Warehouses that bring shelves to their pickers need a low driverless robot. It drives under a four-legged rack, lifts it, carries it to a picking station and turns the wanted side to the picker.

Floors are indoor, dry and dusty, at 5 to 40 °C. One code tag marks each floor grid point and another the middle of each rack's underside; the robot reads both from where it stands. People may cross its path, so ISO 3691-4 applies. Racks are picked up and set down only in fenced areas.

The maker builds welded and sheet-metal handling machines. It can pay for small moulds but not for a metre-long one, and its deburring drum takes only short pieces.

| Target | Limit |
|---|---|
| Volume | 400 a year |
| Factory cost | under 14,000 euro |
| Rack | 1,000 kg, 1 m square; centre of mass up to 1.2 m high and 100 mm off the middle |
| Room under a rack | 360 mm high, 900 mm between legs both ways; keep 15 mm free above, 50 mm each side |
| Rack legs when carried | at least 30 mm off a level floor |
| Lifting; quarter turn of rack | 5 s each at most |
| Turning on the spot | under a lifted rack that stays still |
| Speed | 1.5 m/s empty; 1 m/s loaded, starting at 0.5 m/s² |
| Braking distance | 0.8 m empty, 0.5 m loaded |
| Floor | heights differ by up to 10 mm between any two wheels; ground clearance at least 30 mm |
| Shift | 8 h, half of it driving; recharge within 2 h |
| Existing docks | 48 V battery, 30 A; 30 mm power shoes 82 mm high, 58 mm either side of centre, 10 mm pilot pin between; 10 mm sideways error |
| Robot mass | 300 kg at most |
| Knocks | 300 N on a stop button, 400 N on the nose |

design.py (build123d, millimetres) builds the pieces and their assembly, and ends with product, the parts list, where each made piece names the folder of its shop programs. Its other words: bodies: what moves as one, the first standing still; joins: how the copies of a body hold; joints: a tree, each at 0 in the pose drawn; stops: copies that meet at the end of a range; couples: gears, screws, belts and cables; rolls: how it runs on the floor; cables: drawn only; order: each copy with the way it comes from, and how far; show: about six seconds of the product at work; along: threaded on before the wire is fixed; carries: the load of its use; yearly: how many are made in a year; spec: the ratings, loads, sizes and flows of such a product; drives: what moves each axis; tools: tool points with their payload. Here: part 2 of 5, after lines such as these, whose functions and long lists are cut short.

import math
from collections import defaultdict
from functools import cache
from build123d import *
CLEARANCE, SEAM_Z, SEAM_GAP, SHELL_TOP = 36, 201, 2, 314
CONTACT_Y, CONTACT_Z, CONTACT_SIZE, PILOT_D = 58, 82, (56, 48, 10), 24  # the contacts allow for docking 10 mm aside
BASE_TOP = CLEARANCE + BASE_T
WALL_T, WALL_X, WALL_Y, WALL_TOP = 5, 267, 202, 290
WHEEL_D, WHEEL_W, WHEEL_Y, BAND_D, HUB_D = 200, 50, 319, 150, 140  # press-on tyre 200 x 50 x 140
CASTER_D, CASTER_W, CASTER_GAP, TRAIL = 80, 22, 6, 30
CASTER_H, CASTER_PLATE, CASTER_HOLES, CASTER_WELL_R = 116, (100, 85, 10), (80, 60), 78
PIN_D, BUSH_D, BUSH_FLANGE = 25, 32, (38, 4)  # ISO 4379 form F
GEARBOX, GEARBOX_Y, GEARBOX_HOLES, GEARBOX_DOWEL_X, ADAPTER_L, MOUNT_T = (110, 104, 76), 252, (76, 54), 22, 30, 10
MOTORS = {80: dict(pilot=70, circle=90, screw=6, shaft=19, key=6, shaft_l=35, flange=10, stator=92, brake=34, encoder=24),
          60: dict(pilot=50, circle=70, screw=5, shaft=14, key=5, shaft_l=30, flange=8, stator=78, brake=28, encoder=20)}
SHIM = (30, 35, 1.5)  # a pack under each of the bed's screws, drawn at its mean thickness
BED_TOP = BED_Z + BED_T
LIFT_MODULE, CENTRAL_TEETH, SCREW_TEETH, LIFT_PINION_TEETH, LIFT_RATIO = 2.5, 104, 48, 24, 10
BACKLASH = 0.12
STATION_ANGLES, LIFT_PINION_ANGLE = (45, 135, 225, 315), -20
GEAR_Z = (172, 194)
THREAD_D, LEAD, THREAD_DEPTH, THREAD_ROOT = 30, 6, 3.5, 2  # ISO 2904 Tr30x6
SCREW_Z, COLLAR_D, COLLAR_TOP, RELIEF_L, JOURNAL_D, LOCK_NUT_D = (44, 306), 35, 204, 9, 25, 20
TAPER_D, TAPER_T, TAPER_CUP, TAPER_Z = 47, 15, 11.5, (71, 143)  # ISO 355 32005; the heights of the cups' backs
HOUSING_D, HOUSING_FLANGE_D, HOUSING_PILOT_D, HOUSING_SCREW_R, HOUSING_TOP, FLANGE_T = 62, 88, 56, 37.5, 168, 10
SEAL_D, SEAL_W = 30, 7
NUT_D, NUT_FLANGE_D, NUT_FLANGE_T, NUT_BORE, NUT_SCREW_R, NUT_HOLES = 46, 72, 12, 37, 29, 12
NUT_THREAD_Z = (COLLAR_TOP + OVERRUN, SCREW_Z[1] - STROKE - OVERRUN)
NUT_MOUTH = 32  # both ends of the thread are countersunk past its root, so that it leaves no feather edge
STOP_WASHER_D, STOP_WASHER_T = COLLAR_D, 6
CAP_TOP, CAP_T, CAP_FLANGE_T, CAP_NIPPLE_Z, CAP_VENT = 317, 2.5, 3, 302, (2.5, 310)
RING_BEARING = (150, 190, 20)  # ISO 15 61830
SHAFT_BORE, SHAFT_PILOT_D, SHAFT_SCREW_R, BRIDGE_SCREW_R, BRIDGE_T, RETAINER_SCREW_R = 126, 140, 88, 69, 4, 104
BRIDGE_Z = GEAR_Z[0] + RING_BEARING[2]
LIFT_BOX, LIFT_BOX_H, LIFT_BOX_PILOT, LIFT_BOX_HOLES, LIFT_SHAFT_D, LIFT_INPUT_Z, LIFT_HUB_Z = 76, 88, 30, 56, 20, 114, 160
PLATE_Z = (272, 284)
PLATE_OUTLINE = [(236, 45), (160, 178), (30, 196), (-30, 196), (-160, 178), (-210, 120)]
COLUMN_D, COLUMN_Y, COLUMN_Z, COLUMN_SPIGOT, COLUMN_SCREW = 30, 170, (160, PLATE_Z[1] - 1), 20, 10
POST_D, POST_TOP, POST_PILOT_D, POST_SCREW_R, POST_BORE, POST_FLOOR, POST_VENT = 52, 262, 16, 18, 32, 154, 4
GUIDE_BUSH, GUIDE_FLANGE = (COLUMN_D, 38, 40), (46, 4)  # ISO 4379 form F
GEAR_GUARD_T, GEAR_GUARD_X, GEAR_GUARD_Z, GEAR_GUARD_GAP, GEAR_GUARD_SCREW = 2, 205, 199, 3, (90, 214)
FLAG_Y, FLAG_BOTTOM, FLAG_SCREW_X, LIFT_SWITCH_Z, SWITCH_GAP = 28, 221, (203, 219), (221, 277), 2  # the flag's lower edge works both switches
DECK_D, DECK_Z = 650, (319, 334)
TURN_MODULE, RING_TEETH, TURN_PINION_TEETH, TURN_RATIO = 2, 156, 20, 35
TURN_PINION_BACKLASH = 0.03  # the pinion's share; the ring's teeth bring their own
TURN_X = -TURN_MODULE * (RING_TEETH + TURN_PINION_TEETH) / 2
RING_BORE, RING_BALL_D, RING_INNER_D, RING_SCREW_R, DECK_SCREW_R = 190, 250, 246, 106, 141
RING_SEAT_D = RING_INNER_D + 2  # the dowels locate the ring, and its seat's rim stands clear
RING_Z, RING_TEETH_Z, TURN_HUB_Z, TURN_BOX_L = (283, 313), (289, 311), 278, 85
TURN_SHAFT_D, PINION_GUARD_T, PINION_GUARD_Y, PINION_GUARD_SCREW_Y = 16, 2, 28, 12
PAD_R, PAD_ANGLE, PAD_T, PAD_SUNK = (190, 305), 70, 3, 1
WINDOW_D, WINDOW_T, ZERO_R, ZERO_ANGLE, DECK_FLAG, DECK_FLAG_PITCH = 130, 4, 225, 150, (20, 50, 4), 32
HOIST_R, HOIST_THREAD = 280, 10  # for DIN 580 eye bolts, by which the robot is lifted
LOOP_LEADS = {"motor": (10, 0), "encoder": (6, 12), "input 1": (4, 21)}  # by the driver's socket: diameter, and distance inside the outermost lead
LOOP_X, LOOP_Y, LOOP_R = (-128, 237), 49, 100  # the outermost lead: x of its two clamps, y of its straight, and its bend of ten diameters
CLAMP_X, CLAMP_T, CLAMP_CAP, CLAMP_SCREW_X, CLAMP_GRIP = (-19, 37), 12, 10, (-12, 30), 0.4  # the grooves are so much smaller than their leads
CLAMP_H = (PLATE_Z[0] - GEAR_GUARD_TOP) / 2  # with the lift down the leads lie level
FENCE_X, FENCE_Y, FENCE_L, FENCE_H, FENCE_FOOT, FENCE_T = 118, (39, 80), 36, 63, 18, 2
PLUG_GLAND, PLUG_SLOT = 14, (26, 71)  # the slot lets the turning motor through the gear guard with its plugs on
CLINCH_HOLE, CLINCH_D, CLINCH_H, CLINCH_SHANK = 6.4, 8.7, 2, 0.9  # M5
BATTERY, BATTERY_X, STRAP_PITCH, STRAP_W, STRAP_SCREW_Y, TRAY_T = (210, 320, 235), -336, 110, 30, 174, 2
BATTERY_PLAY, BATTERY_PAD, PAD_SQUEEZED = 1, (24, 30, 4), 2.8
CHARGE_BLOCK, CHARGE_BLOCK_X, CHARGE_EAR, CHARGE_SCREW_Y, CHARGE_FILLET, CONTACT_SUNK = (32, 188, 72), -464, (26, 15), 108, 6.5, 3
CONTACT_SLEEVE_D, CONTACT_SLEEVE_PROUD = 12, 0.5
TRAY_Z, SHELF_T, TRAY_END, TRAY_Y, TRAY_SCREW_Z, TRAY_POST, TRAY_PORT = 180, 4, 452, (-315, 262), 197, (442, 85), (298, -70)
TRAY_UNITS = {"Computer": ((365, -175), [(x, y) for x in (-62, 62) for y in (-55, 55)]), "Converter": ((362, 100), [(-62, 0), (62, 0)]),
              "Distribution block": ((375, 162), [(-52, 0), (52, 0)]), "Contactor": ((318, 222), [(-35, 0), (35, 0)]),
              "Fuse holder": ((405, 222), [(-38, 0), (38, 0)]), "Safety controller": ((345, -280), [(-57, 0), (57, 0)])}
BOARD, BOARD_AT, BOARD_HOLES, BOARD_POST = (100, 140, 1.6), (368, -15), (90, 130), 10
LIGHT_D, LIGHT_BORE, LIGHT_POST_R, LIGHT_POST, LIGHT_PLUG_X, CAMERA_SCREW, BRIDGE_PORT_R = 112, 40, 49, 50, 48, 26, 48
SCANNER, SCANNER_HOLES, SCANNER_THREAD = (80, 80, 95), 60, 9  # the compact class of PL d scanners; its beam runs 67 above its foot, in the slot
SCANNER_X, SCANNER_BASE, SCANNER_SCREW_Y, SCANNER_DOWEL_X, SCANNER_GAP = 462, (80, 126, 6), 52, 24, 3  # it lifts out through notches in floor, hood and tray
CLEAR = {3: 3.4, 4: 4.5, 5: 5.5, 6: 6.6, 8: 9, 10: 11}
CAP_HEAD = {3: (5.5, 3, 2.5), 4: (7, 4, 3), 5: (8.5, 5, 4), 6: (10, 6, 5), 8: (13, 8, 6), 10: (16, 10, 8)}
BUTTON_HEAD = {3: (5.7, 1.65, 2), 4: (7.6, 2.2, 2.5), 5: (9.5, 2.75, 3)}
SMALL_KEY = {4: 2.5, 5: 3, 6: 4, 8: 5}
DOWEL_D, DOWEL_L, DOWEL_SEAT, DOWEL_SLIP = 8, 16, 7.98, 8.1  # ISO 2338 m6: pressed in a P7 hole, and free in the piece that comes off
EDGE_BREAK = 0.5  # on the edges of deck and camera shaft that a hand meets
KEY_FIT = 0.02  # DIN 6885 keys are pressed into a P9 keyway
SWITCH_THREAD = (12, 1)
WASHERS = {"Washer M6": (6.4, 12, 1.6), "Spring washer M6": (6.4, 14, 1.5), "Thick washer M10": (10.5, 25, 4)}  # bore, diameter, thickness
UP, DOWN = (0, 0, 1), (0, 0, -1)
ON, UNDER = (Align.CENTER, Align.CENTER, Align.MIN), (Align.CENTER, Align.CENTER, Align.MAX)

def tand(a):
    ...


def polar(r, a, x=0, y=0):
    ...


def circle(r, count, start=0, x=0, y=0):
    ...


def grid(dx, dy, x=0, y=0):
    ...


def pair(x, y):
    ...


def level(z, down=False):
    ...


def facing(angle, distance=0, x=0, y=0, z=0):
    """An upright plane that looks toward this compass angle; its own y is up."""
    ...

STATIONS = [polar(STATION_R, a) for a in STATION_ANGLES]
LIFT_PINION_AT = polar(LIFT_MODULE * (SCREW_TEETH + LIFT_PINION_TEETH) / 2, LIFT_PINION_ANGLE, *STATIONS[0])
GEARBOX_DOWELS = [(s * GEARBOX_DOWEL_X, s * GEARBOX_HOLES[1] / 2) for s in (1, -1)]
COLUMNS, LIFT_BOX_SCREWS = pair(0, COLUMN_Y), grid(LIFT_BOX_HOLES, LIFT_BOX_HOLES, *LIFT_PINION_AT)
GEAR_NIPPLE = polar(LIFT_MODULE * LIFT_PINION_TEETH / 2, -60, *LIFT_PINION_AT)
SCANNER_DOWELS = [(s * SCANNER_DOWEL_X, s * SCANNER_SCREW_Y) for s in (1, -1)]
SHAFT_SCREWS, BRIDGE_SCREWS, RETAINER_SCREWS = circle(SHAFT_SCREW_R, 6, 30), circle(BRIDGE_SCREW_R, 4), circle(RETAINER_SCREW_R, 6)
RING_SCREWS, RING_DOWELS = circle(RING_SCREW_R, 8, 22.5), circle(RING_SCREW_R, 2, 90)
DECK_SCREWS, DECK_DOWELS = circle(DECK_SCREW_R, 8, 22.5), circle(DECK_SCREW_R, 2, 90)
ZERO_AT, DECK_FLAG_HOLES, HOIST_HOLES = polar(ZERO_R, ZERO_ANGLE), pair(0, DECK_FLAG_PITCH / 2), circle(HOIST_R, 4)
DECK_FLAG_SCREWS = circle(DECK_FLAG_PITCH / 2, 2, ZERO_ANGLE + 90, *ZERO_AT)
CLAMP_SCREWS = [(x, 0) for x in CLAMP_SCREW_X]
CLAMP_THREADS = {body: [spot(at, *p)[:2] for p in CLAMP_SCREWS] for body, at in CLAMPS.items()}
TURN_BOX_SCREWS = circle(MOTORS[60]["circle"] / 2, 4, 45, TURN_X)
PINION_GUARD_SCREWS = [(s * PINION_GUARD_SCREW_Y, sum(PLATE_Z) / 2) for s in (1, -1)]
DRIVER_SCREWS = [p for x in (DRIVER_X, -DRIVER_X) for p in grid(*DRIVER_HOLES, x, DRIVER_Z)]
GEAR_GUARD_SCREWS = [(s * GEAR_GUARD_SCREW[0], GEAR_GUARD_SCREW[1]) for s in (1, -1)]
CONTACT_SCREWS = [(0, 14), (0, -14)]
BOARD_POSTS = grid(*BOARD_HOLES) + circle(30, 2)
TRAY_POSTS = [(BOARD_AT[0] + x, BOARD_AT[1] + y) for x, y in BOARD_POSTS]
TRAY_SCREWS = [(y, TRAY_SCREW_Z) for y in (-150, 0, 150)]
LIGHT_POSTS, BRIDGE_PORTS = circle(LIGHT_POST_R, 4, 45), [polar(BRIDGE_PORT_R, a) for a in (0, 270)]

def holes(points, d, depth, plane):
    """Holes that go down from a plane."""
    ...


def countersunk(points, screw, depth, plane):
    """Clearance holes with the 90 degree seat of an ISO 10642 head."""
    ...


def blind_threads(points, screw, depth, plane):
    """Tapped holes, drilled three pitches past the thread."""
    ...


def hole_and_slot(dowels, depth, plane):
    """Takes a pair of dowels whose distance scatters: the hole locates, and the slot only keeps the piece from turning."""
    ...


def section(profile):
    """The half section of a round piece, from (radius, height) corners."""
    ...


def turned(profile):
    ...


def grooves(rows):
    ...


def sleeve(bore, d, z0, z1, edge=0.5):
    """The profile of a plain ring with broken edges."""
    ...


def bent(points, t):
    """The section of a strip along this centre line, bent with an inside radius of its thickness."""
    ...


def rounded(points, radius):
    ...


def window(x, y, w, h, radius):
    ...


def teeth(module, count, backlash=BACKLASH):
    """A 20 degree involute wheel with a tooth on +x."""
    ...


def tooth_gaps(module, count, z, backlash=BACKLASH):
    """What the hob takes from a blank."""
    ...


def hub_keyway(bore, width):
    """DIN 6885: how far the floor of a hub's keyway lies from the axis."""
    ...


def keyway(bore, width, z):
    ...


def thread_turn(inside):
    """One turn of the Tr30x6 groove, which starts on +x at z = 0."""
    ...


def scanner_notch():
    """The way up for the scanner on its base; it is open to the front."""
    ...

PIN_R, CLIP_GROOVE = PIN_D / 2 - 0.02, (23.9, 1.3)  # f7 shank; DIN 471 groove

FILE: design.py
def flanged(pilot_d, play, pilot_z, flange_d, body_d):
    """The outside of a housing that stands on the bed, from its pilot to the root of its body."""
    p, f, b, top = (pilot_d - play) / 2, flange_d / 2, body_d / 2, BED_TOP + FLANGE_T
    return [(p - 1, pilot_z), (p, pilot_z + 1), (p, BED_TOP), (f - 0.5, BED_TOP), (f, BED_TOP + 0.5), (f, top - 0.5), (f - 0.5, top), (b + 1, top), (b, top + 1)]


CUP_R, HOUSING_BOTTOM, PILOT_Z = TAPER_D / 2, CLEARANCE + 1, BED_TOP - 8
HOUSING = flanged(HOUSING_PILOT_D, 0.08, HOUSING_BOTTOM, HOUSING_FLANGE_D, HOUSING_D) + [
    (HOUSING_D / 2, HOUSING_TOP - 1), (HOUSING_D / 2 - 1, HOUSING_TOP), (CUP_R + 0.7, HOUSING_TOP), (CUP_R, HOUSING_TOP - 1), (CUP_R, TAPER_Z[1]), (20.5, TAPER_Z[1]),
    (20.5, TAPER_Z[0]), (CUP_R, TAPER_Z[0]), (CUP_R, HOUSING_BOTTOM + 1), (CUP_R + 0.7, HOUSING_BOTTOM)]


@cache
def make_screw_housing():
    with BuildPart() as housing:
        revolve(section(HOUSING), Axis.Z)
        holes(circle(HOUSING_SCREW_R, 4, 45), CLEAR[6], FLANGE_T, level(BED_TOP + FLANGE_T))
    return housing.part


LOCK_NUT_TOP, THREAD_START = TAPER_Z[0] - TAPER_T, COLLAR_TOP + RELIEF_L
RELIEF_R = THREAD_D / 2 - THREAD_DEPTH - 0.3
SCREW = [(0, SCREW_Z[0]), (LOCK_NUT_D / 2 - 1, SCREW_Z[0]), (LOCK_NUT_D / 2, SCREW_Z[0] + 1), (LOCK_NUT_D / 2, LOCK_NUT_TOP + 2), (JOURNAL_D / 2 - 1, LOCK_NUT_TOP + 2),
         (JOURNAL_D / 2, LOCK_NUT_TOP + 3), (JOURNAL_D / 2, GEAR_Z[1]), (COLLAR_D / 2, GEAR_Z[1]), (COLLAR_D / 2, COLLAR_TOP), (THREAD_D / 2, COLLAR_TOP),
         (THREAD_D / 2, SCREW_Z[1] - 2), (THREAD_D / 2 - 2, SCREW_Z[1]), (0, SCREW_Z[1])]
SCREW_RELIEFS = [(RELIEF_R, COLLAR_TOP, THREAD_START), (LOCK_NUT_D / 2 - 0.8, LOCK_NUT_TOP - 0.5, LOCK_NUT_TOP + 2),
                 (JOURNAL_D / 2 - 0.3, GEAR_Z[1] - 2, GEAR_Z[1])]  # radius, from, to: behind both threads and the ground journal
SCREW_KEY, KEY_Z, END_THREAD = (8, 7, 20), sum(GEAR_Z) / 2, 22


@cache
def make_lift_screw():
    with BuildPart() as screw:
        revolve(section(SCREW), Axis.Z)
        grooves(SCREW_RELIEFS)
        with BuildSketch(facing(0, JOURNAL_D / 2, z=KEY_Z)):
            SlotOverall(SCREW_KEY[2] - KEY_FIT, SCREW_KEY[0] - KEY_FIT, 90)
        extrude(amount=-4, mode=Mode.SUBTRACT)
        blind_threads([(0, 0)], 8, END_THREAD, level(SCREW_Z[1]))
        for z in range(THREAD_START - 5, SCREW_Z[1] + LEAD // 2, LEAD):
            add(thread_turn(False).moved(Pos(0, 0, z)), mode=Mode.SUBTRACT, clean=False)
    return screw.part


NUT_TOP, NUT_MINOR = PLATE_Z[1] - 2, THREAD_D - LEAD
NUT_SINK = (NUT_MOUTH - NUT_MINOR) / 2
NUT = [(NUT_MOUTH / 2, NUT_THREAD_Z[0]), (NUT_D / 2 - 1, NUT_THREAD_Z[0]), (NUT_D / 2, NUT_THREAD_Z[0] + 1), (NUT_D / 2, PLATE_Z[0] - NUT_FLANGE_T),
       (NUT_FLANGE_D / 2, PLATE_Z[0] - NUT_FLANGE_T), (NUT_FLANGE_D / 2, PLATE_Z[0]), (NUT_D / 2 - 0.03, PLATE_Z[0]), (NUT_D / 2 - 0.03, NUT_TOP - 1), (NUT_D / 2 - 1, NUT_TOP),
       (NUT_BORE / 2 + 0.5, NUT_TOP), (NUT_BORE / 2, NUT_TOP - 0.5), (NUT_BORE / 2, NUT_THREAD_Z[1]), (NUT_MOUTH / 2, NUT_THREAD_Z[1]),
       (NUT_MINOR / 2, NUT_THREAD_Z[1] - NUT_SINK), (NUT_MINOR / 2, NUT_THREAD_Z[0] + NUT_SINK)]


@cache
def make_lift_nut():
    with BuildPart() as nut:
        revolve(section(NUT), Axis.Z)
        holes(circle(NUT_SCREW_R, NUT_HOLES, 45), 6, NUT_FLANGE_T, level(PLATE_Z[0]))
        for z in range(THREAD_START - 5 - 3 * LEAD // 2, NUT_THREAD_Z[1] + LEAD // 2, LEAD):
            add(thread_turn(True).moved(Pos(0, 0, z)), mode=Mode.SUBTRACT, clean=False)
    return nut.part


STOP_WASHER = [(4.5, 0), (STOP_WASHER_D / 2, 0), (STOP_WASHER_D / 2, STOP_WASHER_T - 1), (STOP_WASHER_D / 2 - 1, STOP_WASHER_T), (8.96, STOP_WASHER_T), (4.5, STOP_WASHER_T - 4.46)]
SEAL_SLEEVE = sleeve(JOURNAL_D + 0.03, SEAL_D, TAPER_Z[1] + TAPER_T, GEAR_Z[0], 0.4)
CONE_SPACER = sleeve(JOURNAL_D + 0.2, JOURNAL_D + 4, *TAPER_Z, 0.3)
CAP_SEAT = PLATE_Z[1] + CAP_FLANGE_T
NUT_CAP = [(NUT_BORE / 2, NUT_TOP + 0.5), (NUT_D / 2 - 0.6, NUT_TOP + 0.5), (NUT_D / 2 - 0.1, NUT_TOP + 1), (NUT_D / 2 - 0.1, PLATE_Z[1]), (NUT_FLANGE_D / 2, PLATE_Z[1]),
           (NUT_FLANGE_D / 2, CAP_SEAT), (NUT_D / 2, CAP_SEAT), (NUT_D / 2, CAP_TOP - 1), (NUT_D / 2 - 1, CAP_TOP), (0, CAP_TOP), (0, CAP_TOP - CAP_T), (NUT_BORE / 2, CAP_TOP - CAP_T)]


@cache
def make_nut_cap():
    """Shuts dust out of the nut, whose bore holds the thread's grease. With the deck raised, a grease gun reaches the nipple from outside."""
    wall = (NUT_D - NUT_BORE) / 2
    with BuildPart() as cap:
        revolve(section(NUT_CAP), Axis.Z)
        holes(circle(NUT_SCREW_R, 4, 45), CLEAR[6], CAP_FLANGE_T, level(CAP_SEAT))
        holes([(0, CAP_NIPPLE_Z)], 6, 2 * wall, facing(0, NUT_D / 2))
        holes([(0, CAP_VENT[1])], CAP_VENT[0], 2 * wall, facing(180, NUT_D / 2))
    return cap.part


@cache
def make_cone_spacer():
    """Its length sets the taper roller bearings, so that the lock nut is drawn fully tight."""
    return turned(CONE_SPACER)


@cache
def make_stop_washer():
    return turned(STOP_WASHER)


@cache
def make_seal_sleeve():
    return turned(SEAL_SLEEVE)


def tip_d(module, count):
    return module * (count + 2)


SCREW_GEAR = sleeve(JOURNAL_D + 0.02, tip_d(LIFT_MODULE, SCREW_TEETH), *GEAR_Z, 0.7)


@cache
def make_screw_gear():
    with BuildPart() as gear:
        revolve(section(SCREW_GEAR), Axis.Z)
        add(tooth_gaps(LIFT_MODULE, SCREW_TEETH, GEAR_Z), mode=Mode.SUBTRACT)
        keyway(JOURNAL_D, SCREW_KEY[0], GEAR_Z)
        holes(circle(HOUSING_SCREW_R, 4, 45), 22, 30, level(GEAR_Z[1]))  # a driver reaches the housing's screws through these
    return gear.part


def pinion_profile(module, count, bore, hub_d, hub_z, z):
    r, a, h = tip_d(module, count) / 2, bore / 2 + 0.01, hub_d / 2
    return [(a + 0.5, hub_z), (h - 0.5, hub_z), (h, hub_z + 0.5), (h, z[0]), (r - 0.7, z[0]), (r, z[0] + 0.7), (r, z[1] - 0.7), (r - 0.7, z[1]), (a, z[1]), (a, hub_z + 0.5)]


LIFT_PINION = dict(module=LIFT_MODULE, count=LIFT_PINION_TEETH, bore=LIFT_SHAFT_D, hub_d=42, hub_z=LIFT_HUB_Z, z=GEAR_Z)
TURN_PINION = dict(module=TURN_MODULE, count=TURN_PINION_TEETH, bore=TURN_SHAFT_D, hub_d=32, hub_z=TURN_HUB_Z, z=RING_TEETH_Z)
PINION_KEY = {LIFT_SHAFT_D: 6, TURN_SHAFT_D: 5}  # key width and set screw, by bore


def pinion(module, count, bore, hub_d, hub_z, z, backlash=BACKLASH):
    with BuildPart() as gear:
        revolve(section(pinion_profile(module, count, bore, hub_d, hub_z, z)), Axis.Z)
        add(tooth_gaps(module, count, z, backlash), mode=Mode.SUBTRACT)
        keyway(bore, PINION_KEY[bore], (hub_z, z[1]))
        holes([(0, (hub_z + z[0]) / 2)], PINION_KEY[bore], hub_d / 2, facing(90, hub_d / 2))
    return gear.part


@cache
def make_lift_pinion():
    return pinion(**LIFT_PINION)


@cache
def make_turn_pinion():
    return pinion(**TURN_PINION, backlash=TURN_PINION_BACKLASH)


CENTRAL_R, RACE_R = tip_d(LIFT_MODULE, CENTRAL_TEETH) / 2, RING_BEARING[1] / 2
RACE_SEAT_R = RACE_R - 0.02  # N7, as the outer ring turns
CENTRAL_GEAR = [(RACE_R + 1, GEAR_Z[0]), (CENTRAL_R - 0.7, GEAR_Z[0]), (CENTRAL_R, GEAR_Z[0] + 0.7), (CENTRAL_R, GEAR_Z[1] - 0.7), (CENTRAL_R - 0.7, GEAR_Z[1]),
                (RACE_R + 10, GEAR_Z[1]), (RACE_R + 8, GEAR_Z[1] + 2), (RACE_R - 4, GEAR_Z[1] + 2), (RACE_R - 4, BRIDGE_Z), (RACE_SEAT_R, BRIDGE_Z), (RACE_SEAT_R, GEAR_Z[0] + 1)]


@cache
def make_central_gear():
    with BuildPart() as gear:
        revolve(section(CENTRAL_GEAR), Axis.Z)
        add(tooth_gaps(LIFT_MODULE, CENTRAL_TEETH, GEAR_Z), mode=Mode.SUBTRACT)
        blind_threads(RETAINER_SCREWS, 4, 8, level(GEAR_Z[0], True))
    return gear.part


@cache
def make_bearing_retainer():
    with BuildPart() as ring:
        Cylinder(RETAINER_SCREW_R + 8, 3, align=UNDER)
        holes([(0, 0)], 2 * RACE_R - 8, 3, level(0))
        holes(RETAINER_SCREWS, CLEAR[4], 3, level(0))
    return ring.part


SEAT_R, BRIDGE_R, SHAFT_BORE_R = RING_BEARING[0] / 2, RING_BEARING[0] / 2 + 4, SHAFT_BORE / 2
CAMERA_SHAFT = flanged(SHAFT_PILOT_D, 0.12, PILOT_Z, 2 * SHAFT_SCREW_R + 14, 2 * SEAT_R + 8) + [
    (SEAT_R + 4, GEAR_Z[0]), (SEAT_R, GEAR_Z[0]), (SEAT_R, BRIDGE_Z - 1), (SEAT_R - 0.7, BRIDGE_Z), (SHAFT_BORE_R + EDGE_BREAK, BRIDGE_Z),
    (SHAFT_BORE_R, BRIDGE_Z - EDGE_BREAK), (SHAFT_BORE_R, PILOT_Z + EDGE_BREAK), (SHAFT_BORE_R + EDGE_BREAK, PILOT_Z)]


@cache
def make_camera_shaft():
    """The central gear's hollow post, through which the floor camera looks."""
    with BuildPart() as post:
        revolve(section(CAMERA_SHAFT), Axis.Z)
        holes(SHAFT_SCREWS, CLEAR[6], FLANGE_T, level(BED_TOP + FLANGE_T))
        blind_threads(BRIDGE_SCREWS, 4, 10, level(BRIDGE_Z))
    return post.part


@cache
def make_camera_bridge():
    face = level(BRIDGE_T)
    with BuildPart() as bridge:
        Cylinder(BRIDGE_R, BRIDGE_T, align=ON)
        holes(BRIDGE_PORTS, 20, BRIDGE_T, face)
        holes(BRIDGE_SCREWS, CLEAR[4], BRIDGE_T, face)
        holes(LIGHT_POSTS, CLEAR[3], BRIDGE_T, face)
        holes(circle(CAMERA_SCREW, 4), 3, BRIDGE_T, face)
    return bridge.part


PLATE_BACK = facing(180, -PLATE_OUTLINE[-1][0])
PLATE_BORES = [((0, 0), RING_BORE), *[(at, NUT_D) for at in STATIONS], ((TURN_X, 0), MOTORS[60]["pilot"]), *[(at, COLUMN_SPIGOT) for at in COLUMNS]]
NUT_SLOTS = [[polar(NUT_SCREW_R, a + k * 180 / NUT_HOLES, *at) for k in (-1, 0, 1)] for at in STATIONS for a in range(0, 360, 90)]  # each spans one pitch of a nut's holes


@cache
def make_lift_plate():
    face, t = level(PLATE_Z[1]), PLATE_Z[1] - PLATE_Z[0]
    with BuildPart() as plate:
        extrude(face * rounded(PLATE_OUTLINE + [(x, -y) for x, y in PLATE_OUTLINE[::-1]], 20), -t)
        for at, d in PLATE_BORES:
            holes([at], d, t, face)
        holes([(0, 0)], RING_SEAT_D, PLATE_Z[1] - RING_Z[0], face)
        holes(RING_SCREWS, 8, t, face)
        hole_and_slot(RING_DOWELS, t, face)
        with BuildSketch(face):
            for path in NUT_SLOTS:
                SlotArc(Edge.make_three_point_arc(*path), CLEAR[6])
        extrude(amount=-t, mode=Mode.SUBTRACT)
        countersunk(TURN_BOX_SCREWS, 5, t, face)
        blind_threads(PINION_GUARD_SCREWS, 4, 7.5, PLATE_BACK)
        holes([ZERO_AT], SWITCH_THREAD[0], t, face)
        holes(CLAMP_THREADS["lift"], 5, t, face)
        holes([(x, FLAG_Y) for x in FLAG_SCREW_X], 4, t, face)
    return plate.part


COLUMN_R, SPIGOT_R = COLUMN_D / 2, COLUMN_SPIGOT / 2 - 0.015  # h6 shafting, as sold
COLUMN = [(0, COLUMN_Z[0]), (COLUMN_R - 1, COLUMN_Z[0]), (COLUMN_R, COLUMN_Z[0] + 2), (COLUMN_R, PLATE_Z[0]), (SPIGOT_R, PLATE_Z[0]), (SPIGOT_R, COLUMN_Z[1] - 0.5),
          (SPIGOT_R - 0.5, COLUMN_Z[1]), (0, COLUMN_Z[1])]


@cache
def make_guide_column():
    with BuildPart() as column:
        revolve(section(COLUMN), Axis.Z)
        blind_threads([(0, 0)], COLUMN_SCREW, END_THREAD, level(COLUMN_Z[1]))
    return column.part


POST_R, POST_PILOT_R, POST_SEAT_R, POST_SEAT_Z, POST_THREAD = POST_D / 2, POST_PILOT_D / 2 - 0.015, GUIDE_BUSH[1] / 2, POST_TOP - GUIDE_BUSH[2], 18
POST = [(0, PILOT_Z), (POST_PILOT_R - 1, PILOT_Z), (POST_PILOT_R, PILOT_Z + 1), (POST_PILOT_R, BED_TOP), (POST_R - 0.5, BED_TOP), (POST_R, BED_TOP + 0.5), (POST_R, POST_TOP - 1),
        (POST_R - 1, POST_TOP), (POST_SEAT_R + 0.7, POST_TOP), (POST_SEAT_R, POST_TOP - 1), (POST_SEAT_R, POST_SEAT_Z), (POST_BORE / 2, POST_SEAT_Z), (POST_BORE / 2, POST_FLOOR),
        (0, POST_FLOOR)]


@cache
def make_guide_post():
    """Holds a column's bush close under the lift plate; the two take the turntable's torque and the rack's side loads off the screws."""
    with BuildPart() as post:
        revolve(section(POST), Axis.Z)
        blind_threads(circle(POST_SCREW_R, 4, 45), 8, POST_THREAD, level(BED_TOP, True))
        holes([(0, POST_FLOOR + POST_VENT)], POST_VENT, POST_R, facing(0, POST_R))
    return post.part


@cache
def make_lift_flag():
    t, x = 3, PLATE_OUTLINE[0][0]
    with BuildPart() as flag:
        line = [(FLAG_SCREW_X[0] - 8, PLATE_Z[0] - t / 2), (x - t / 2, PLATE_Z[0] - t / 2), (x - t / 2, FLAG_BOTTOM)]
        extrude(Plane.XZ * bent(line, t), 10, both=True)
        holes([(x, 0) for x in FLAG_SCREW_X], CLEAR[4], t, level(PLATE_Z[0]))
    return flag.part


@cache
def make_gear_guard():
    """Roofs the lift's gears from wall to wall, against a hand that reaches in under the raised deck."""
    t, gap, under = GEAR_GUARD_T, 2 * GEAR_GUARD_GAP, level(GEAR_GUARD_Z)
    half = [(WALL_Y - t / 2, GEAR_GUARD_SCREW[1] + 8), (WALL_Y - t / 2, GEAR_GUARD_Z + t / 2)]
    with BuildPart() as guard:
        extrude(Plane.YZ * bent(half + [(-y, z) for y, z in half[::-1]], t), GEAR_GUARD_X, both=True)
        extrude(under * window(LIFT_PINION_AT[0], LIFT_PINION_AT[1] + 10, 76, 104, 12), t)  # over the pinion, and on under the lead clamp
        extrude(under * window(TURN_X - 20, 0, 110, 80, 6), t, mode=Mode.SUBTRACT)  # the turning drive passes here
        extrude(under * window(TURN_X, PLUG_SLOT[1] / 2, *PLUG_SLOT, 8), t, mode=Mode.SUBTRACT)
        holes(CLAMP_THREADS["frame"], CLINCH_HOLE, t, under.offset(t))
        for at in pair(0, WALL_Y):
            extrude(under * window(*at, POST_D + gap, 2 * (WALL_Y - COLUMN_Y) + POST_D + gap, POST_R), 30, mode=Mode.SUBTRACT)
        holes([(0, 0)], 2 * BRIDGE_R + gap, t, under.offset(t))
        holes(STATIONS, COLLAR_D + gap, t, under.offset(t))
        holes([GEAR_NIPPLE], CLEAR[6], t, under.offset(t))  # grease falls on the pinion's teeth, which hand it on to all the gears
        for a in (90, 270):
            holes(GEAR_GUARD_SCREWS, CLEAR[4], t, facing(a, WALL_Y))
            holes(DRIVER_SCREWS, 7, t, facing(a, WALL_Y))  # room for the tips of the drivers' screws
    return guard.part


def clamp_half(z0, z1):
    """One half of a lead clamp, between two heights over its foot; the leads run along y, the outermost at x = 0."""
    with BuildPart() as half:
        with BuildSketch(Plane.XZ):
            with Locations((CLAMP_X[0], z0)):
                Rectangle(CLAMP_X[1] - CLAMP_X[0], z1 - z0, align=Align.MIN)
            for d, x in LOOP_LEADS.values():
                with Locations((x, CLAMP_H)):
                    Circle((d - CLAMP_GRIP) / 2, mode=Mode.SUBTRACT)
        extrude(amount=CLAMP_T / 2, both=True)
        holes(CLAMP_SCREWS, CLEAR[5], z1 - z0, level(z1))
    return half.part


@cache
def make_clamp_block():
    return clamp_half(0, CLAMP_H)


@cache
def make_clamp_cap():
    return clamp_half(CLAMP_H, CLAMP_H + CLAMP_CAP)


@cache
def make_lead_fence():
    """Two of these keep the lift's leads in their lane as they rise and fall; the leads run on its +y side."""
    t = FENCE_T
    with BuildPart() as fence:
        extrude(Plane.YZ * bent([(-FENCE_FOOT, t / 2), (-t / 2, t / 2), (-t / 2, FENCE_H)], t), FENCE_L / 2, both=True)
        fillet(fence.edges().filter_by(Axis.Y).group_by(Axis.Z)[-1], 8)
    return fence.part


@cache
def make_pinion_guard():
    """Wraps the turning pinion up to the ring's teeth, where a hand gets in under the raised deck."""
    t, y, back = PINION_GUARD_T, PINION_GUARD_Y, PLATE_OUTLINE[-1][0] - PINION_GUARD_T / 2
    tip = -math.sqrt((tip_d(TURN_MODULE, RING_TEETH) / 2 + 3) ** 2 - (y - t / 2) ** 2)
    with BuildPart() as guard:
        extrude(level(RING_Z[1]) * bent([(tip, y), (back, y), (back, -y), (tip, -y)], t), RING_Z[1] - PLATE_Z[1] - 1, dir=DOWN)
        with Locations((back, 0, PLATE_Z[0])):
            Box(t, 2 * PINION_GUARD_SCREW_Y + 14, RING_Z[1] - PLATE_Z[0], align=ON)
        holes(PINION_GUARD_SCREWS, CLEAR[4], t, PLATE_BACK.offset(t))
    return guard.part


# ---------------------------------------------------------------- deck

DECK_T = DECK_Z[1] - DECK_Z[0]


def pad_outline(grow=0):
    with BuildSketch() as pad:
        Circle(PAD_R[1])
        Circle(PAD_R[0], mode=Mode.SUBTRACT)
        Polygon((0, 0), polar(DECK_D, -PAD_ANGLE / 2), polar(DECK_D, PAD_ANGLE / 2), align=None, mode=Mode.INTERSECT)
        fillet(pad.vertices(), 20)
        if grow:
            offset(amount=grow)
    return pad.sketch

@cache
def make_deck():
    face = level(DECK_T)
    with BuildPart() as deck:
        Cylinder(DECK_D / 2, DECK_T, align=ON)
        chamfer(deck.edges().sort_by(Axis.Z)[-1], 3)
        for a in STATION_ANGLES:
            extrude(face * Rot(0, 0, a) * pad_outline(0.5), -PAD_SUNK, mode=Mode.SUBTRACT)
        holes([(0, 0)], WINDOW_D + 1, WINDOW_T + 1, face)
        holes([(0, 0)], WINDOW_D - 12, DECK_T, face)
        under, top = deck.faces().sort_by(Axis.Z)[0], deck.faces().sort_by(Axis.Z)[-1]
        chamfer(under.edges() + top.inner_wires().edges(), EDGE_BREAK)
        countersunk(DECK_SCREWS, 8, DECK_T, face)
        hole_and_slot(DECK_DOWELS, DECK_T, face)
        holes(DECK_FLAG_SCREWS, 4, DECK_T, face)
        holes(HOIST_HOLES, HOIST_THREAD, DECK_T, face)
    return deck.part


@cache
def make_grip_pad():
    with BuildPart() as pad:
        extrude(pad_outline(), PAD_T)
    return pad.part


@cache
def make_deck_window():
    with BuildPart() as pane:
        Cylinder(WINDOW_D / 2, WINDOW_T, align=ON)
    return pane.part


@cache
def make_deck_flag():
    w, h, t = DECK_FLAG
    with BuildPart() as flag:
        extrude(window(0, 0, w, h, 4), t)
        countersunk(DECK_FLAG_HOLES, 4, t, level(t))
    return flag.part


# ---------------------------------------------------------------- carriers of the electrics

@cache
def make_electronics_tray():
    t, face = SHELF_T, level(TRAY_Z + SHELF_T)
    with BuildPart() as tray:
        line = [(WALL_X + t / 2, TRAY_SCREW_Z + 9), (WALL_X + t / 2, TRAY_Z + t / 2), (TRAY_END, TRAY_Z + t / 2)]
        extrude(Plane.XZ.offset(-TRAY_Y[1]) * bent(line, t), TRAY_Y[1] - TRAY_Y[0], dir=(0, -1, 0))
        fillet(tray.edges().filter_by(Axis.Z).group_by(Axis.X)[-1], 12)
        extrude(face * scanner_notch(), -t, mode=Mode.SUBTRACT)
        holes(TRAY_SCREWS, CLEAR[5], t, facing(0, WALL_X + t))
        holes(pair(*TRAY_POST), CLEAR[4], t, face)
        holes([TRAY_PORT], 30, t, face)
        holes(TRAY_POSTS, CLEAR[3], t, face)
        holes([(x + u, y + v) for (x, y), feet in TRAY_UNITS.values() for u, v in feet], 4, t, face)
    return tray.part


@cache
def make_battery_tray():
    t, x = TRAY_T, BATTERY[0] / 2 + BATTERY_PLAY + TRAY_T / 2
    with BuildPart() as tray:
        extrude(Plane.XZ * bent([(-x, 25), (-x, t / 2), (x, t / 2), (x, 25)], t), BATTERY[1] / 2, both=True)
        for s in (1, -1):
            extrude(window(s * STRAP_PITCH / 2, 0, STRAP_W, 2 * STRAP_SCREW_Y + 15, 5), t)
        holes(grid(STRAP_PITCH, 2 * STRAP_SCREW_Y), CLEAR[5], t, level(t))
    return tray.part


@cache
def make_battery_strap():
    t, y = TRAY_T, BATTERY[1] / 2 + BATTERY_PLAY + TRAY_T / 2
    half = [(STRAP_SCREW_Y + 7.5, t / 2), (y, t / 2), (y, BATTERY[2] + PAD_SQUEEZED + t / 2)]
    with BuildPart() as strap:
        extrude(Plane.YZ * bent(half + [(-y, z) for y, z in half[::-1]], t), STRAP_W / 2, both=True)
        holes(pair(0, STRAP_SCREW_Y), CLEAR[5], t, level(t))
    return strap.part


@cache
def make_battery_pad():
    """Drawn at its free thickness; the strap squeezes it by 30 %."""
    with BuildPart() as pad:
        extrude(window(0, 0, *BATTERY_PAD[:2], 3), BATTERY_PAD[2])
    return pad.part


CONTACT_PLACES = [(y, CONTACT_Z - BASE_TOP) for y in (CONTACT_Y, -CONTACT_Y)]
CONTACT_STUDS, CONTACT_BOLTS = [[(x + u, y + v) for x, y in CONTACT_PLACES] for u, v in CONTACT_SCREWS]  # the upper screws take the leads
PILOT_PLACE = (0, CONTACT_Z - BASE_TOP)
CHARGE_EAR_HOLES = [(s * CHARGE_SCREW_Y, CHARGE_BLOCK[0] / 2) for s in (1, -1)]


@cache
def make_charge_block():
    """Lies on its back: x runs across the robot, y up, and the contacts look along z."""
    t, w, h = CHARGE_BLOCK
    with BuildPart() as block:
        with BuildSketch():
            Rectangle(w, h, align=(Align.CENTER, Align.MIN))
            Rectangle(w + 2 * CHARGE_EAR[0], CHARGE_EAR[1], align=(Align.CENTER, Align.MIN))
            fillet([v for v in vertices() if abs(v.X) < w / 2 + 1 and v.Y > 1], CHARGE_FILLET)
        extrude(amount=t)
        for x, y in CONTACT_PLACES:
            extrude(level(t) * window(x, y, CONTACT_SIZE[0] + 0.4, CONTACT_SIZE[1] + 0.4, 5.2), -CONTACT_SUNK, mode=Mode.SUBTRACT)
        holes([PILOT_PLACE], PILOT_D + 0.4, CONTACT_SUNK, level(t))
        holes(CONTACT_STUDS, CONTACT_SLEEVE_D + 0.2, t, level(t))
        holes(CONTACT_BOLTS + [PILOT_PLACE], CLEAR[6], t, level(t))
        holes(CHARGE_EAR_HOLES, CLEAR[6], CHARGE_EAR[1], facing(90, CHARGE_EAR[1]))
    return block.part


@cache
def make_charge_contact():
    w, h, t = CONTACT_SIZE
    with BuildPart() as contact:
        extrude(window(0, 0, w, h, 5), t)
        chamfer(contact.edges().group_by(Axis.Z)[-1], 1)
        holes(CONTACT_SCREWS, 6, t, level(t))
    return contact.part


PILOT_CONTACT = [(3, 0), (PILOT_D / 2, 0), (PILOT_D / 2, CONTACT_SIZE[2] - 1), (PILOT_D / 2 - 1, CONTACT_SIZE[2]), (3, CONTACT_SIZE[2])]


@cache
def make_pilot_contact():
    return turned(PILOT_CONTACT)


CONTACT_SLEEVE_L = CHARGE_BLOCK[0] - CONTACT_SUNK + CONTACT_SLEEVE_PROUD
CONTACT_SLEEVE = grid((CONTACT_SLEEVE_D - CLEAR[6]) / 2, CONTACT_SLEEVE_L, (CONTACT_SLEEVE_D + CLEAR[6]) / 4, CONTACT_SLEEVE_L / 2)


@cache
def make_contact_sleeve():
    """Carries the current from lug to contact. It stands proud of the block, so that its screw clamps metal only."""
    return turned(CONTACT_SLEEVE)


@cache
def make_scanner_base():
    w, h, t = SCANNER_BASE
    with BuildPart() as plate:
        extrude(window(0, 0, w, h, 6), t)
        holes(pair(0, SCANNER_SCREW_Y), CLEAR[5], t, level(t))
        holes(SCANNER_DOWELS, DOWEL_SLIP, t, level(t))
        countersunk(grid(SCANNER_HOLES, SCANNER_HOLES), 5, t, level(0, True))
    return plate.part


@cache
def make_stop_board():
    w, h, t = BOARD
    with BuildPart() as board:
        extrude(window(0, 0, w, h, 3), t)
        holes(BOARD_POSTS, 3.2, t, level(t))
    return board.part


@cache
def make_light_ring():
    with BuildPart() as board:
        Cylinder(LIGHT_D / 2, BOARD[2], align=ON)
        holes([(0, 0)], LIGHT_BORE, BOARD[2], level(BOARD[2]))
        holes(LIGHT_POSTS, 3.2, BOARD[2], level(BOARD[2]))
    return board.part


# ---------------------------------------------------------------- bought: fasteners and bearings

def key_socket(key, depth, top):
    with BuildSketch(level(top)) as hexagon:
        RegularPolygon(key / 2, 6, major_radius=False)
    return Solid.extrude(hexagon.sketch.face(), (0, 0, -depth))


def screw_body(d, length, head, key, top):
    with BuildPart() as screw:
        revolve(section([(0, -length), (0.4 * d, -length), (d / 2, 0.1 * d - length), *head, (0, top)]), Axis.Z)
        add(key_socket(key, 0.45 * d, top), mode=Mode.SUBTRACT)
    return screw.part


@cache
def make_cap_screw(d, length):
    head, high, key = CAP_HEAD[d]
    return screw_body(d, length, [(d / 2, 0), (head / 2, 0), (head / 2, 0.9 * high), (0.45 * head, high)], key, high)


@cache
def make_button_screw(d, length):
    head, high, key = BUTTON_HEAD[d]
    return screw_body(d, length, [(d / 2, 0), (head / 2, 0), (head / 2, 0.15 * high), (0.39 * head, 0.65 * high), (0.22 * head, high)], key, high)


SHELL_SCREW, SHELL_SCREW_FLANGE = (5, 8), (11.8, 1)  # ISO 7380-2


@cache
def make_shell_screw():
    (d, length), (flange, t), (head, high, key) = SHELL_SCREW, SHELL_SCREW_FLANGE, BUTTON_HEAD[SHELL_SCREW[0]]
    return screw_body(d, length, [(d / 2, 0), (flange / 2, 0), (flange / 2, t), (0.45 * head, t), (0.36 * head, 0.75 * high), (0.22 * head, high)], key, high)


@cache
def make_sunk_screw(d, length):
    return screw_body(d, length, [(d / 2, -0.62 * d), (1.12 * d, 0)], SMALL_KEY[d], 0)


@cache
def make_set_screw(d, length):
    return screw_body(d, length, [(d / 2, 0)], d / 2, 0)


@cache
def make_dowel():
    r = DOWEL_D / 2
    return turned([(0, 0), (0.8 * r, 0), (r, 0.8), (r, DOWEL_L - 0.8), (0.8 * r, DOWEL_L), (0, DOWEL_L)])


def hexagon_nut(d, flats, high, z=0):
    with BuildPart() as nut:
        with BuildSketch(level(z)):
            RegularPolygon(flats / 2, 6, major_radius=False)
            Circle(d / 2, mode=Mode.SUBTRACT)
        extrude(amount=high)
    return nut.part


SWITCH_NUT = (12, 18, 6)  # ISO 4035 M12x1


@cache
def make_switch_nut():
    return hexagon_nut(*SWITCH_NUT)


@cache
def make_speaker_nut():
    return hexagon_nut(3, 5.5, 2.4)


NIPPLE_THREAD, NIPPLE_HEXAGON, NIPPLE_TOP, NIPPLE_NUT = 5.5, (7, 3), 10.5, (6, 10, 3)  # DIN 71412 A; ISO 4035 M6


@cache
def make_grease_nipple():
    flats, high = NIPPLE_HEXAGON
    with BuildPart() as nipple:
        Cylinder(3, NIPPLE_THREAD, align=UNDER)
        chamfer(nipple.edges().group_by(Axis.Z)[0], 0.6)
        with BuildSketch():
            RegularPolygon(flats / 2, 6, major_radius=False, rotation=30)
        extrude(amount=high)
        revolve(section([(0, high), (3, high), (2.45, 4.4), (2.45, 5.8), (3.25, 6.8), (3.25, 7.9), (1.6, NIPPLE_TOP), (0, NIPPLE_TOP)]), Axis.Z)
        holes([(0, 0)], 2, 0.5, level(NIPPLE_TOP))
        with Locations((0, 0, NIPPLE_TOP - 0.9)):
            Sphere(0.9)
        holes([(0, 0)], 2.5, NIPPLE_THREAD + high, level(-NIPPLE_THREAD, True))
    return nipple.part


@cache
def make_nipple_nut():
    return hexagon_nut(*NIPPLE_NUT)


@cache
def make_washer(name):
    bore, d, t = WASHERS[name]
    return turned(grid((d - bore) / 2, t, (d + bore) / 4, t / 2))


@cache
def make_shim_pack():
    """Its slot is open toward +y."""
    w, length, t = SHIM
    with BuildPart() as pack:
        with BuildSketch():
            RectangleRounded(w, length, 2)
            with Locations((0, length / 2)):
                SlotCenterToCenter(length, CLEAR[8], 90, mode=Mode.SUBTRACT)
        extrude(amount=t)
    return pack.part


@cache
def make_clinch_nut():
    return turned([(2.5, -CLINCH_SHANK), (CLINCH_HOLE / 2, -CLINCH_SHANK), (CLINCH_HOLE / 2, 0), (CLINCH_D / 2, 0), (CLINCH_D / 2, CLINCH_H), (2.5, CLINCH_H)])


STANDOFF_FLATS, STANDOFF_THREAD = {3: 5.5, 4: 7}, 8


@cache
def make_standoff(d, length):
    with BuildPart() as post:
        Cylinder(0.59 * STANDOFF_FLATS[d], length, align=ON)
        chamfer(post.edges().filter_by(GeomType.CIRCLE), 0.08 * STANDOFF_FLATS[d])
        with BuildSketch():
            RegularPolygon(STANDOFF_FLATS[d] / 2, 6, major_radius=False, rotation=30)
        extrude(amount=length, mode=Mode.INTERSECT)
        for end in (level(length), level(0, True)):
            holes([(0, 0)], d, min(STANDOFF_THREAD, length / 2), end)
    return post.part


@cache
def make_key(width, high, length):
    with BuildPart() as key:
        with BuildSketch():
            SlotOverall(length, width)
        extrude(amount=high)
    return key.part


CLIP_T = 1.2


@cache
def make_circlip():
    inner = CLIP_GROOVE[0] / 2
    with BuildPart() as ring:
        with BuildSketch():
            with Locations((0, 0.6)):
                Circle(inner + 2.4)
            with Locations((4.1, -inner - 1.4), (-4.1, -inner - 1.4)):
                Circle(2.4)
                Circle(1, mode=Mode.SUBTRACT)
            Circle(inner, mode=Mode.SUBTRACT)
            Rectangle(4.2, 2 * PIN_D, align=(Align.CENTER, Align.MAX), mode=Mode.SUBTRACT)
        extrude(amount=CLIP_T)
    return ring.part


def flanged_bush(bore, d, length, flange):
    a, b, rim, top = bore / 2, d / 2, flange[0] / 2, flange[1]
    return turned([(a, top - length), (b - 0.6, top - length), (b, top - length + 0.6), (b, 0), (rim, 0), (rim, top), (a + 0.6, top), (a, top - 0.6)])


@cache
def make_pivot_bush():
    return flanged_bush(PIN_D, BUSH_D, 20, BUSH_FLANGE)


@cache
def make_guide_bush():
    return flanged_bush(GUIDE_BUSH[0] + 0.08, *GUIDE_BUSH[1:], GUIDE_FLANGE)


RACEWAY, RACE_SLOPE = 18.7, tand(16)  # the cup's raceway at its back


@cache
def make_taper_cup():
    return turned([(RACEWAY, 0), (CUP_R - 0.6, 0), (CUP_R, 0.6), (CUP_R, TAPER_CUP), (RACEWAY + TAPER_CUP * RACE_SLOPE, TAPER_CUP)])


@cache
def make_taper_cone():
    """The inner ring, with the band that its rollers and cage fill."""
    a, roller = JOURNAL_D / 2, lambda z: (RACEWAY - 0.04 + z * RACE_SLOPE, z)
    return turned([(a, 0), (a + 2, 0), (a + 2, 1.5), roller(1.5), roller(TAPER_CUP), (a + 5.5, TAPER_CUP + 1), (a + 5.5, TAPER_T), (a + 0.6, TAPER_T), (a, TAPER_T - 0.6)])


@cache
def make_shaft_seal():
    a, w = SEAL_D / 2, SEAL_W
    return turned([(a + 1.5, 0), (CUP_R - 0.6, 0), (CUP_R, 0.7), (CUP_R, w - 0.7), (CUP_R - 0.6, w), (CUP_R - 2.2, w), (CUP_R - 2.2, 2), (a + 2.2, 2), (a + 2.4, w - 0.4),
                   (a + 1.6, w - 0.4), (a, 0.72 * w), (a + 1.4, 2)])


COVER_W, LOCK_NUT = 6.5, (32, 9.5)


@cache
def make_end_cover():
    return turned([(0, 0), (CUP_R, 0), (CUP_R, COVER_W - 0.7), (CUP_R - 0.7, COVER_W), (CUP_R - 2, COVER_W), (CUP_R - 2, 1.5), (0, 1.5)])


@cache
def make_lock_nut():
    d, w = LOCK_NUT
    with BuildPart() as nut:
        revolve(section(sleeve(LOCK_NUT_D, d, 0, w)), Axis.Z)
        with PolarLocations(d / 2, 4):
            Box(4, 4, w, align=ON, mode=Mode.SUBTRACT)
    return nut.part


def race(bore, d, z, ball_circle, ball, ball_z):
    with BuildPart() as ring:
        with BuildSketch(Plane.XZ):
            Polygon(*sleeve(bore, d, *z, 0.8), align=None)
            with Locations((ball_circle / 2, ball_z)):
                Circle(ball / 2 + 0.05, mode=Mode.SUBTRACT)
        revolve(axis=Axis.Z)
    return ring.part


def caged_balls(ball_circle, ball, ball_z, count, cage=3.5):
    with BuildPart() as balls:
        revolve(section(grid(cage, 0.8 * ball, ball_circle / 2, ball_z + 0.2 * ball)), Axis.Z)
        with Locations((0, 0, ball_z)), PolarLocations(ball_circle / 2, count):
            Sphere(ball / 2)
    return balls.part


THIN_BALLS = (sum(RING_BEARING[:2]) / 2, 10, RING_BEARING[2] / 2)  # circle, ball, height
SLEW_BALLS = (RING_BALL_D, 12, (RING_Z[1] + RING_TEETH_Z[0]) / 2)
RING_BOLT_Z = RING_Z[1] - 10


@cache
def make_gear_bearing_inner():
    return race(RING_BEARING[0], THIN_BALLS[0] - 6, (0, RING_BEARING[2]), *THIN_BALLS)


@cache
def make_gear_bearing_outer():
    return race(THIN_BALLS[0] + 6, RING_BEARING[1], (0, RING_BEARING[2]), *THIN_BALLS)


@cache
def make_gear_bearing_balls():
    return caged_balls(*THIN_BALLS, 31)


@cache
def make_slewing_inner():
    with BuildPart() as ring:
        add(race(RING_BORE, RING_INNER_D, RING_Z, *SLEW_BALLS))
        holes(RING_SCREWS, CLEAR[8], RING_Z[1] - RING_Z[0], level(RING_Z[1]))
        holes(RING_SCREWS, 14, RING_Z[1] - RING_BOLT_Z, level(RING_Z[1]))
        holes(RING_DOWELS, DOWEL_SEAT, DOWEL_L / 2, level(RING_Z[0], True))
    return ring.part


@cache
def make_slewing_outer():
    with BuildPart() as ring:
        add(race(2 * RING_BALL_D - RING_INNER_D, 2 * DECK_SCREW_R + 18, (RING_TEETH_Z[0], DECK_Z[0]), *SLEW_BALLS))
        rim = Face(teeth(TURN_MODULE, RING_TEETH).outer_wire(), [Wire.make_circle(DECK_SCREW_R)])
        add(Solid.extrude(rim.moved(Pos(0, 0, RING_TEETH_Z[0])), (0, 0, RING_TEETH_Z[1] - RING_TEETH_Z[0])))
        blind_threads(DECK_SCREWS, 8, 16, level(DECK_Z[0]))
        holes(DECK_DOWELS, DOWEL_SEAT, DOWEL_L / 2, level(DECK_Z[0]))
    return ring.part


@cache
def make_slewing_balls():
    return caged_balls(*SLEW_BALLS, 40)


# ---------------------------------------------------------------- bought: tyres, casters, motors and reducers

CASTER_AXLE, CASTER_CORE_D, CASTER_CROWN_Z = (-TRAIL, CASTER_D / 2), 50, (86, 96)
CASTER_HALF = CASTER_W + CASTER_GAP / 2


@cache
def make_wheel_tread():
    with BuildPart() as tread:
        Cylinder(WHEEL_D / 2, WHEEL_W, align=ON)
        fillet(tread.edges().filter_by(GeomType.CIRCLE), 5)
        holes([(0, 0)], BAND_D, WHEEL_W, level(WHEEL_W))
    return tread.part


@cache
def make_tread_band():
    return turned(sleeve(HUB_D, BAND_D, 0, WHEEL_W, 0.8))


@cache
def make_caster_plate():
    w, h, t = CASTER_PLATE
    low = CASTER_CROWN_Z[1] + 0.05
    with BuildPart() as plate:
        extrude(level(CASTER_H) * window(0, 0, w, h, 10), -t)
        revolve(section([(15, low), (34, low), (37, low + 3), (37, CASTER_H - t), (15, CASTER_H - t)]), Axis.Z)
        holes([(0, 0)], 30, t + 4, level(CASTER_H - 3))
        holes([(0, 0)], 44, 6, level(CASTER_H - 3))
        holes(grid(*CASTER_HOLES), CLEAR[8], t, level(CASTER_H))
    return plate.part


@cache
def make_caster_fork():
    (x, z), (low, top), y = CASTER_AXLE, CASTER_CROWN_Z, CASTER_HALF + 0.5
    with BuildPart() as fork:
        revolve(section([(0, low), (39, low), (39, top - 2), (37, top), (14.95, top), (14.95, CASTER_H - 8.95), (21.5, CASTER_H - 8.95), (21.5, CASTER_H - 4), (0, CASTER_H - 4)]), Axis.Z)
        with BuildSketch(Plane.XZ.offset(y)) as leg:
            Polygon((-23, low + 4), polar(14, 170, x, z), polar(14, -35, x, z), (23, low - 6), (23, low + 4), align=None)
            with Locations(CASTER_AXLE):
                Circle(14)
        extrude(amount=5)
        with Locations(Plane.XZ.offset(y + 5)), Locations(CASTER_AXLE):
            add(key_socket(17, 5, 5))
        mirror(about=Plane.XZ)
        with Locations(Plane.XZ), Locations(CASTER_AXLE):
            Cylinder(6, 2 * y)
    return fork.part


@cache
def make_caster_core():
    r, w, g = CASTER_CORE_D / 2, CASTER_HALF, CASTER_GAP / 2
    half = [(6.05, w), (14, w), (15, w - 3), (r - 5, w - 3), (r - 4, w), (r, w), (r, g), (10, g)]
    return turned(half + [(x, -z) for x, z in half[::-1]])


@cache
def make_caster_tyre():
    with BuildPart() as tyre:
        Cylinder(CASTER_D / 2, CASTER_W)
        fillet(tyre.edges().filter_by(GeomType.CIRCLE), 3)
        Hole(CASTER_CORE_D / 2)
    return tyre.part


SOCKET_H = 6


def motor_stations(size):
    """Depths behind the flange's face at which the stator, the brake and the encoder end."""
    m = MOTORS[size]
    stator = m["flange"] + m["stator"]
    return stator, stator + m["brake"], stator + m["brake"] + m["encoder"]


def motor_plugs(size):
    """The sockets for power (with the brake's cores) and for the encoder."""
    stator, brake, end = motor_stations(size)
    return [(facing(90, size / 2), (0, z)) for z in ((-stator - brake) / 2, (-brake - end) / 2)]


def motor_case(size, z0, z1, plug=None):
    with BuildPart() as case:
        with BuildSketch(level(-z0)):
            Rectangle(size, size)
            chamfer(vertices(), 0.31 * size)
        extrude(amount=z0 - z1)
        if plug:
            with Locations(plug[0]), Locations(plug[1]):
                Box(20, 16, SOCKET_H, align=ON)
    return case.part


def rotor_profile(size, gap=0):
    """Journals, magnets, brake disc and code disc; with a gap, the room that they turn in."""
    m, (stator, brake, end) = MOTORS[size], motor_stations(size)
    journal, tail, air = m["shaft"] / 2 + 3 + gap / 10, 5 + gap, gap
    discs = [(0.27 * size, 18, stator - 16, journal)] + [(0.3 * size, stator + 10, stator + 14, tail)] * (brake > stator) + [(0.22 * size, brake + 8, brake + 10, tail)]
    profile = [(0, 3), (journal, 3)]
    for r, z0, z1, shaft in discs:
        profile += [(shaft, air - z0), (r + air, air - z0), (r + air, -z1 - air), (shaft, -z1 - air)]
        profile += [(journal, 1 - stator - air / 10), (tail, 1 - stator - air / 10)] * (shaft == journal)
    return profile + [(tail, 8 - end - air), (0, 8 - end - air)]


@cache
def make_servo_stator(size):
    m = MOTORS[size]
    with BuildPart() as stator:
        extrude(window(0, 0, size, size, 6), -m["flange"])
        Cylinder(m["pilot"] / 2 - 0.02, 3, align=ON)
        add(motor_case(size, m["flange"], motor_stations(size)[0]))
        holes(circle(m["circle"] / 2, 4, 45), CLEAR[m["screw"]], m["flange"], level(0))
        revolve(section(rotor_profile(size, 0.5)), Axis.Z, mode=Mode.SUBTRACT)
    return stator.part


@cache
def make_servo_brake(size):
    with BuildPart() as brake:
        add(motor_case(size, *motor_stations(size)[:2], motor_plugs(size)[0]))
        revolve(section(rotor_profile(size, 0.5)), Axis.Z, mode=Mode.SUBTRACT)
    return brake.part


@cache
def make_servo_encoder(size):
    with BuildPart() as encoder:
        add(motor_case(size, *motor_stations(size)[1:], motor_plugs(size)[1]))
        chamfer(encoder.faces().sort_by(Axis.Z)[0].edges(), 1.5)
        revolve(section(rotor_profile(size, 0.5)), Axis.Z, mode=Mode.SUBTRACT)
    return encoder.part


TURN_PLUGS = dict(zip(("motor", "encoder"), motor_plugs(60)))


@cache
def make_turn_plug(name):
    """An angled plug on the turning motor, whose lead leaves upward beside the case."""
    (face, (u, z)), (d, inside) = TURN_PLUGS[name], LOOP_LEADS[name]
    mouth, y = face.offset(SOCKET_H), LOOP_Y + inside
    with BuildPart() as plug:
        extrude(mouth * window(u, z, 20, 16, 2), y + d / 2 + 3 - mouth.origin.Y)
        with Locations((u, y, z)):
            Cylinder(d / 2 + 2, PLUG_GLAND, align=ON)
    return plug.part


@cache
def make_servo_rotor(size):
    m = MOTORS[size]
    with BuildPart() as rotor:
        revolve(section(rotor_profile(size)), Axis.Z)
        Cylinder(m["shaft"] / 2, m["shaft_l"], align=ON)
        with BuildSketch(facing(0, z=m["shaft_l"] / 2 + 3)):
            SlotOverall(m["shaft_l"] - 10, m["key"], 90)
        extrude(amount=hub_keyway(m["shaft"], m["key"]) - 0.3)
    return rotor.part


SUN_D, SLEEVE_Z = 24, 5


def input_profile(size, reach, gap=0):
    """A reducer's input sleeve and first pinion, measured from the motor's flange."""
    r, end = size / 4 + gap / 10, MOTORS[size]["shaft_l"] + 4 + gap / 10
    return [(0, SLEEVE_Z - gap / 10), (r, SLEEVE_Z - gap / 10), (r, end), (SUN_D / 2 + gap, end), (SUN_D / 2 + gap, reach + gap), (0, reach + gap)]


@cache
def make_reducer_input(size, reach):
    m = MOTORS[size]
    with BuildPart() as shaft:
        revolve(section(input_profile(size, reach)), Axis.Z)
        holes([(0, 0)], m["shaft"], m["shaft_l"] + 1, level(0, True))
        keyway(m["shaft"], m["key"], (0, m["shaft_l"] + 1))
    return shaft.part


def motor_seat(size, reach, plane):
    """The pilot's recess, tapped holes and input bore of a reducer; the plane is the motor's, and looks into the reducer."""
    m = MOTORS[size]
    with Locations(plane):
        Cylinder(m["pilot"] / 2, 4, align=ON, mode=Mode.SUBTRACT)
        Cylinder(m["shaft"] / 2 + 5, SLEEVE_Z, align=ON, mode=Mode.SUBTRACT)
        with Locations(*circle(m["circle"] / 2, 4, 45)):
            Cylinder(m["screw"] / 2, 14, align=ON, mode=Mode.SUBTRACT)
    add(turned(input_profile(size, reach, 0.5)).moved(Location(plane)), mode=Mode.SUBTRACT)


def crown_profile(shaft_r, wheel_r, low, high, gap=0):
    """An angle reducer's output shaft and crown wheel, about the input's axis at z = 0."""
    r, face = shaft_r + gap / 10, gap - SUN_D / 2 - 0.5
    return [(0, low - gap), (r, low - gap), (r, -24 - gap / 10), (wheel_r + gap, -24 - gap / 10), (wheel_r + gap, face), (r, face), (r, high), (0, high)]


WHEEL_MOTOR_SEAT = Plane((GEARBOX[0] / 2 + ADAPTER_L, 0, 0), (0, 0, 1), (-1, 0, 0))
WHEEL_REACH, WHEEL_CROWN, GEARBOX_THREAD = 60, (22, 44, -32, 30), 14
HUB_FACE, HUB_FLANGE_R = WHEEL_Y - WHEEL_W / 2 - GEARBOX_Y, 42


@cache
def make_wheel_gearbox_case():
    w, h, d = GEARBOX
    with BuildPart() as case:
        extrude(window(0, 0, w, h, 6), d / 2, both=True)
        extrude(WHEEL_MOTOR_SEAT * window(0, 0, 80, 80, 6), ADAPTER_L)
        revolve(section(crown_profile(*WHEEL_CROWN, 0.5)), Axis.Z, mode=Mode.SUBTRACT)
        holes([(0, 0)], 2 * HUB_FLANGE_R + 1, d / 2 - WHEEL_CROWN[3] + 0.5, level(d / 2))
        motor_seat(80, WHEEL_REACH, WHEEL_MOTOR_SEAT)
        for a in (90, 270):
            holes(grid(*GEARBOX_HOLES), 8, GEARBOX_THREAD, facing(a, h / 2))
            holes(GEARBOX_DOWELS, DOWEL_D + 0.02, DOWEL_L / 2 + 1, facing(a, h / 2))
    return case.part
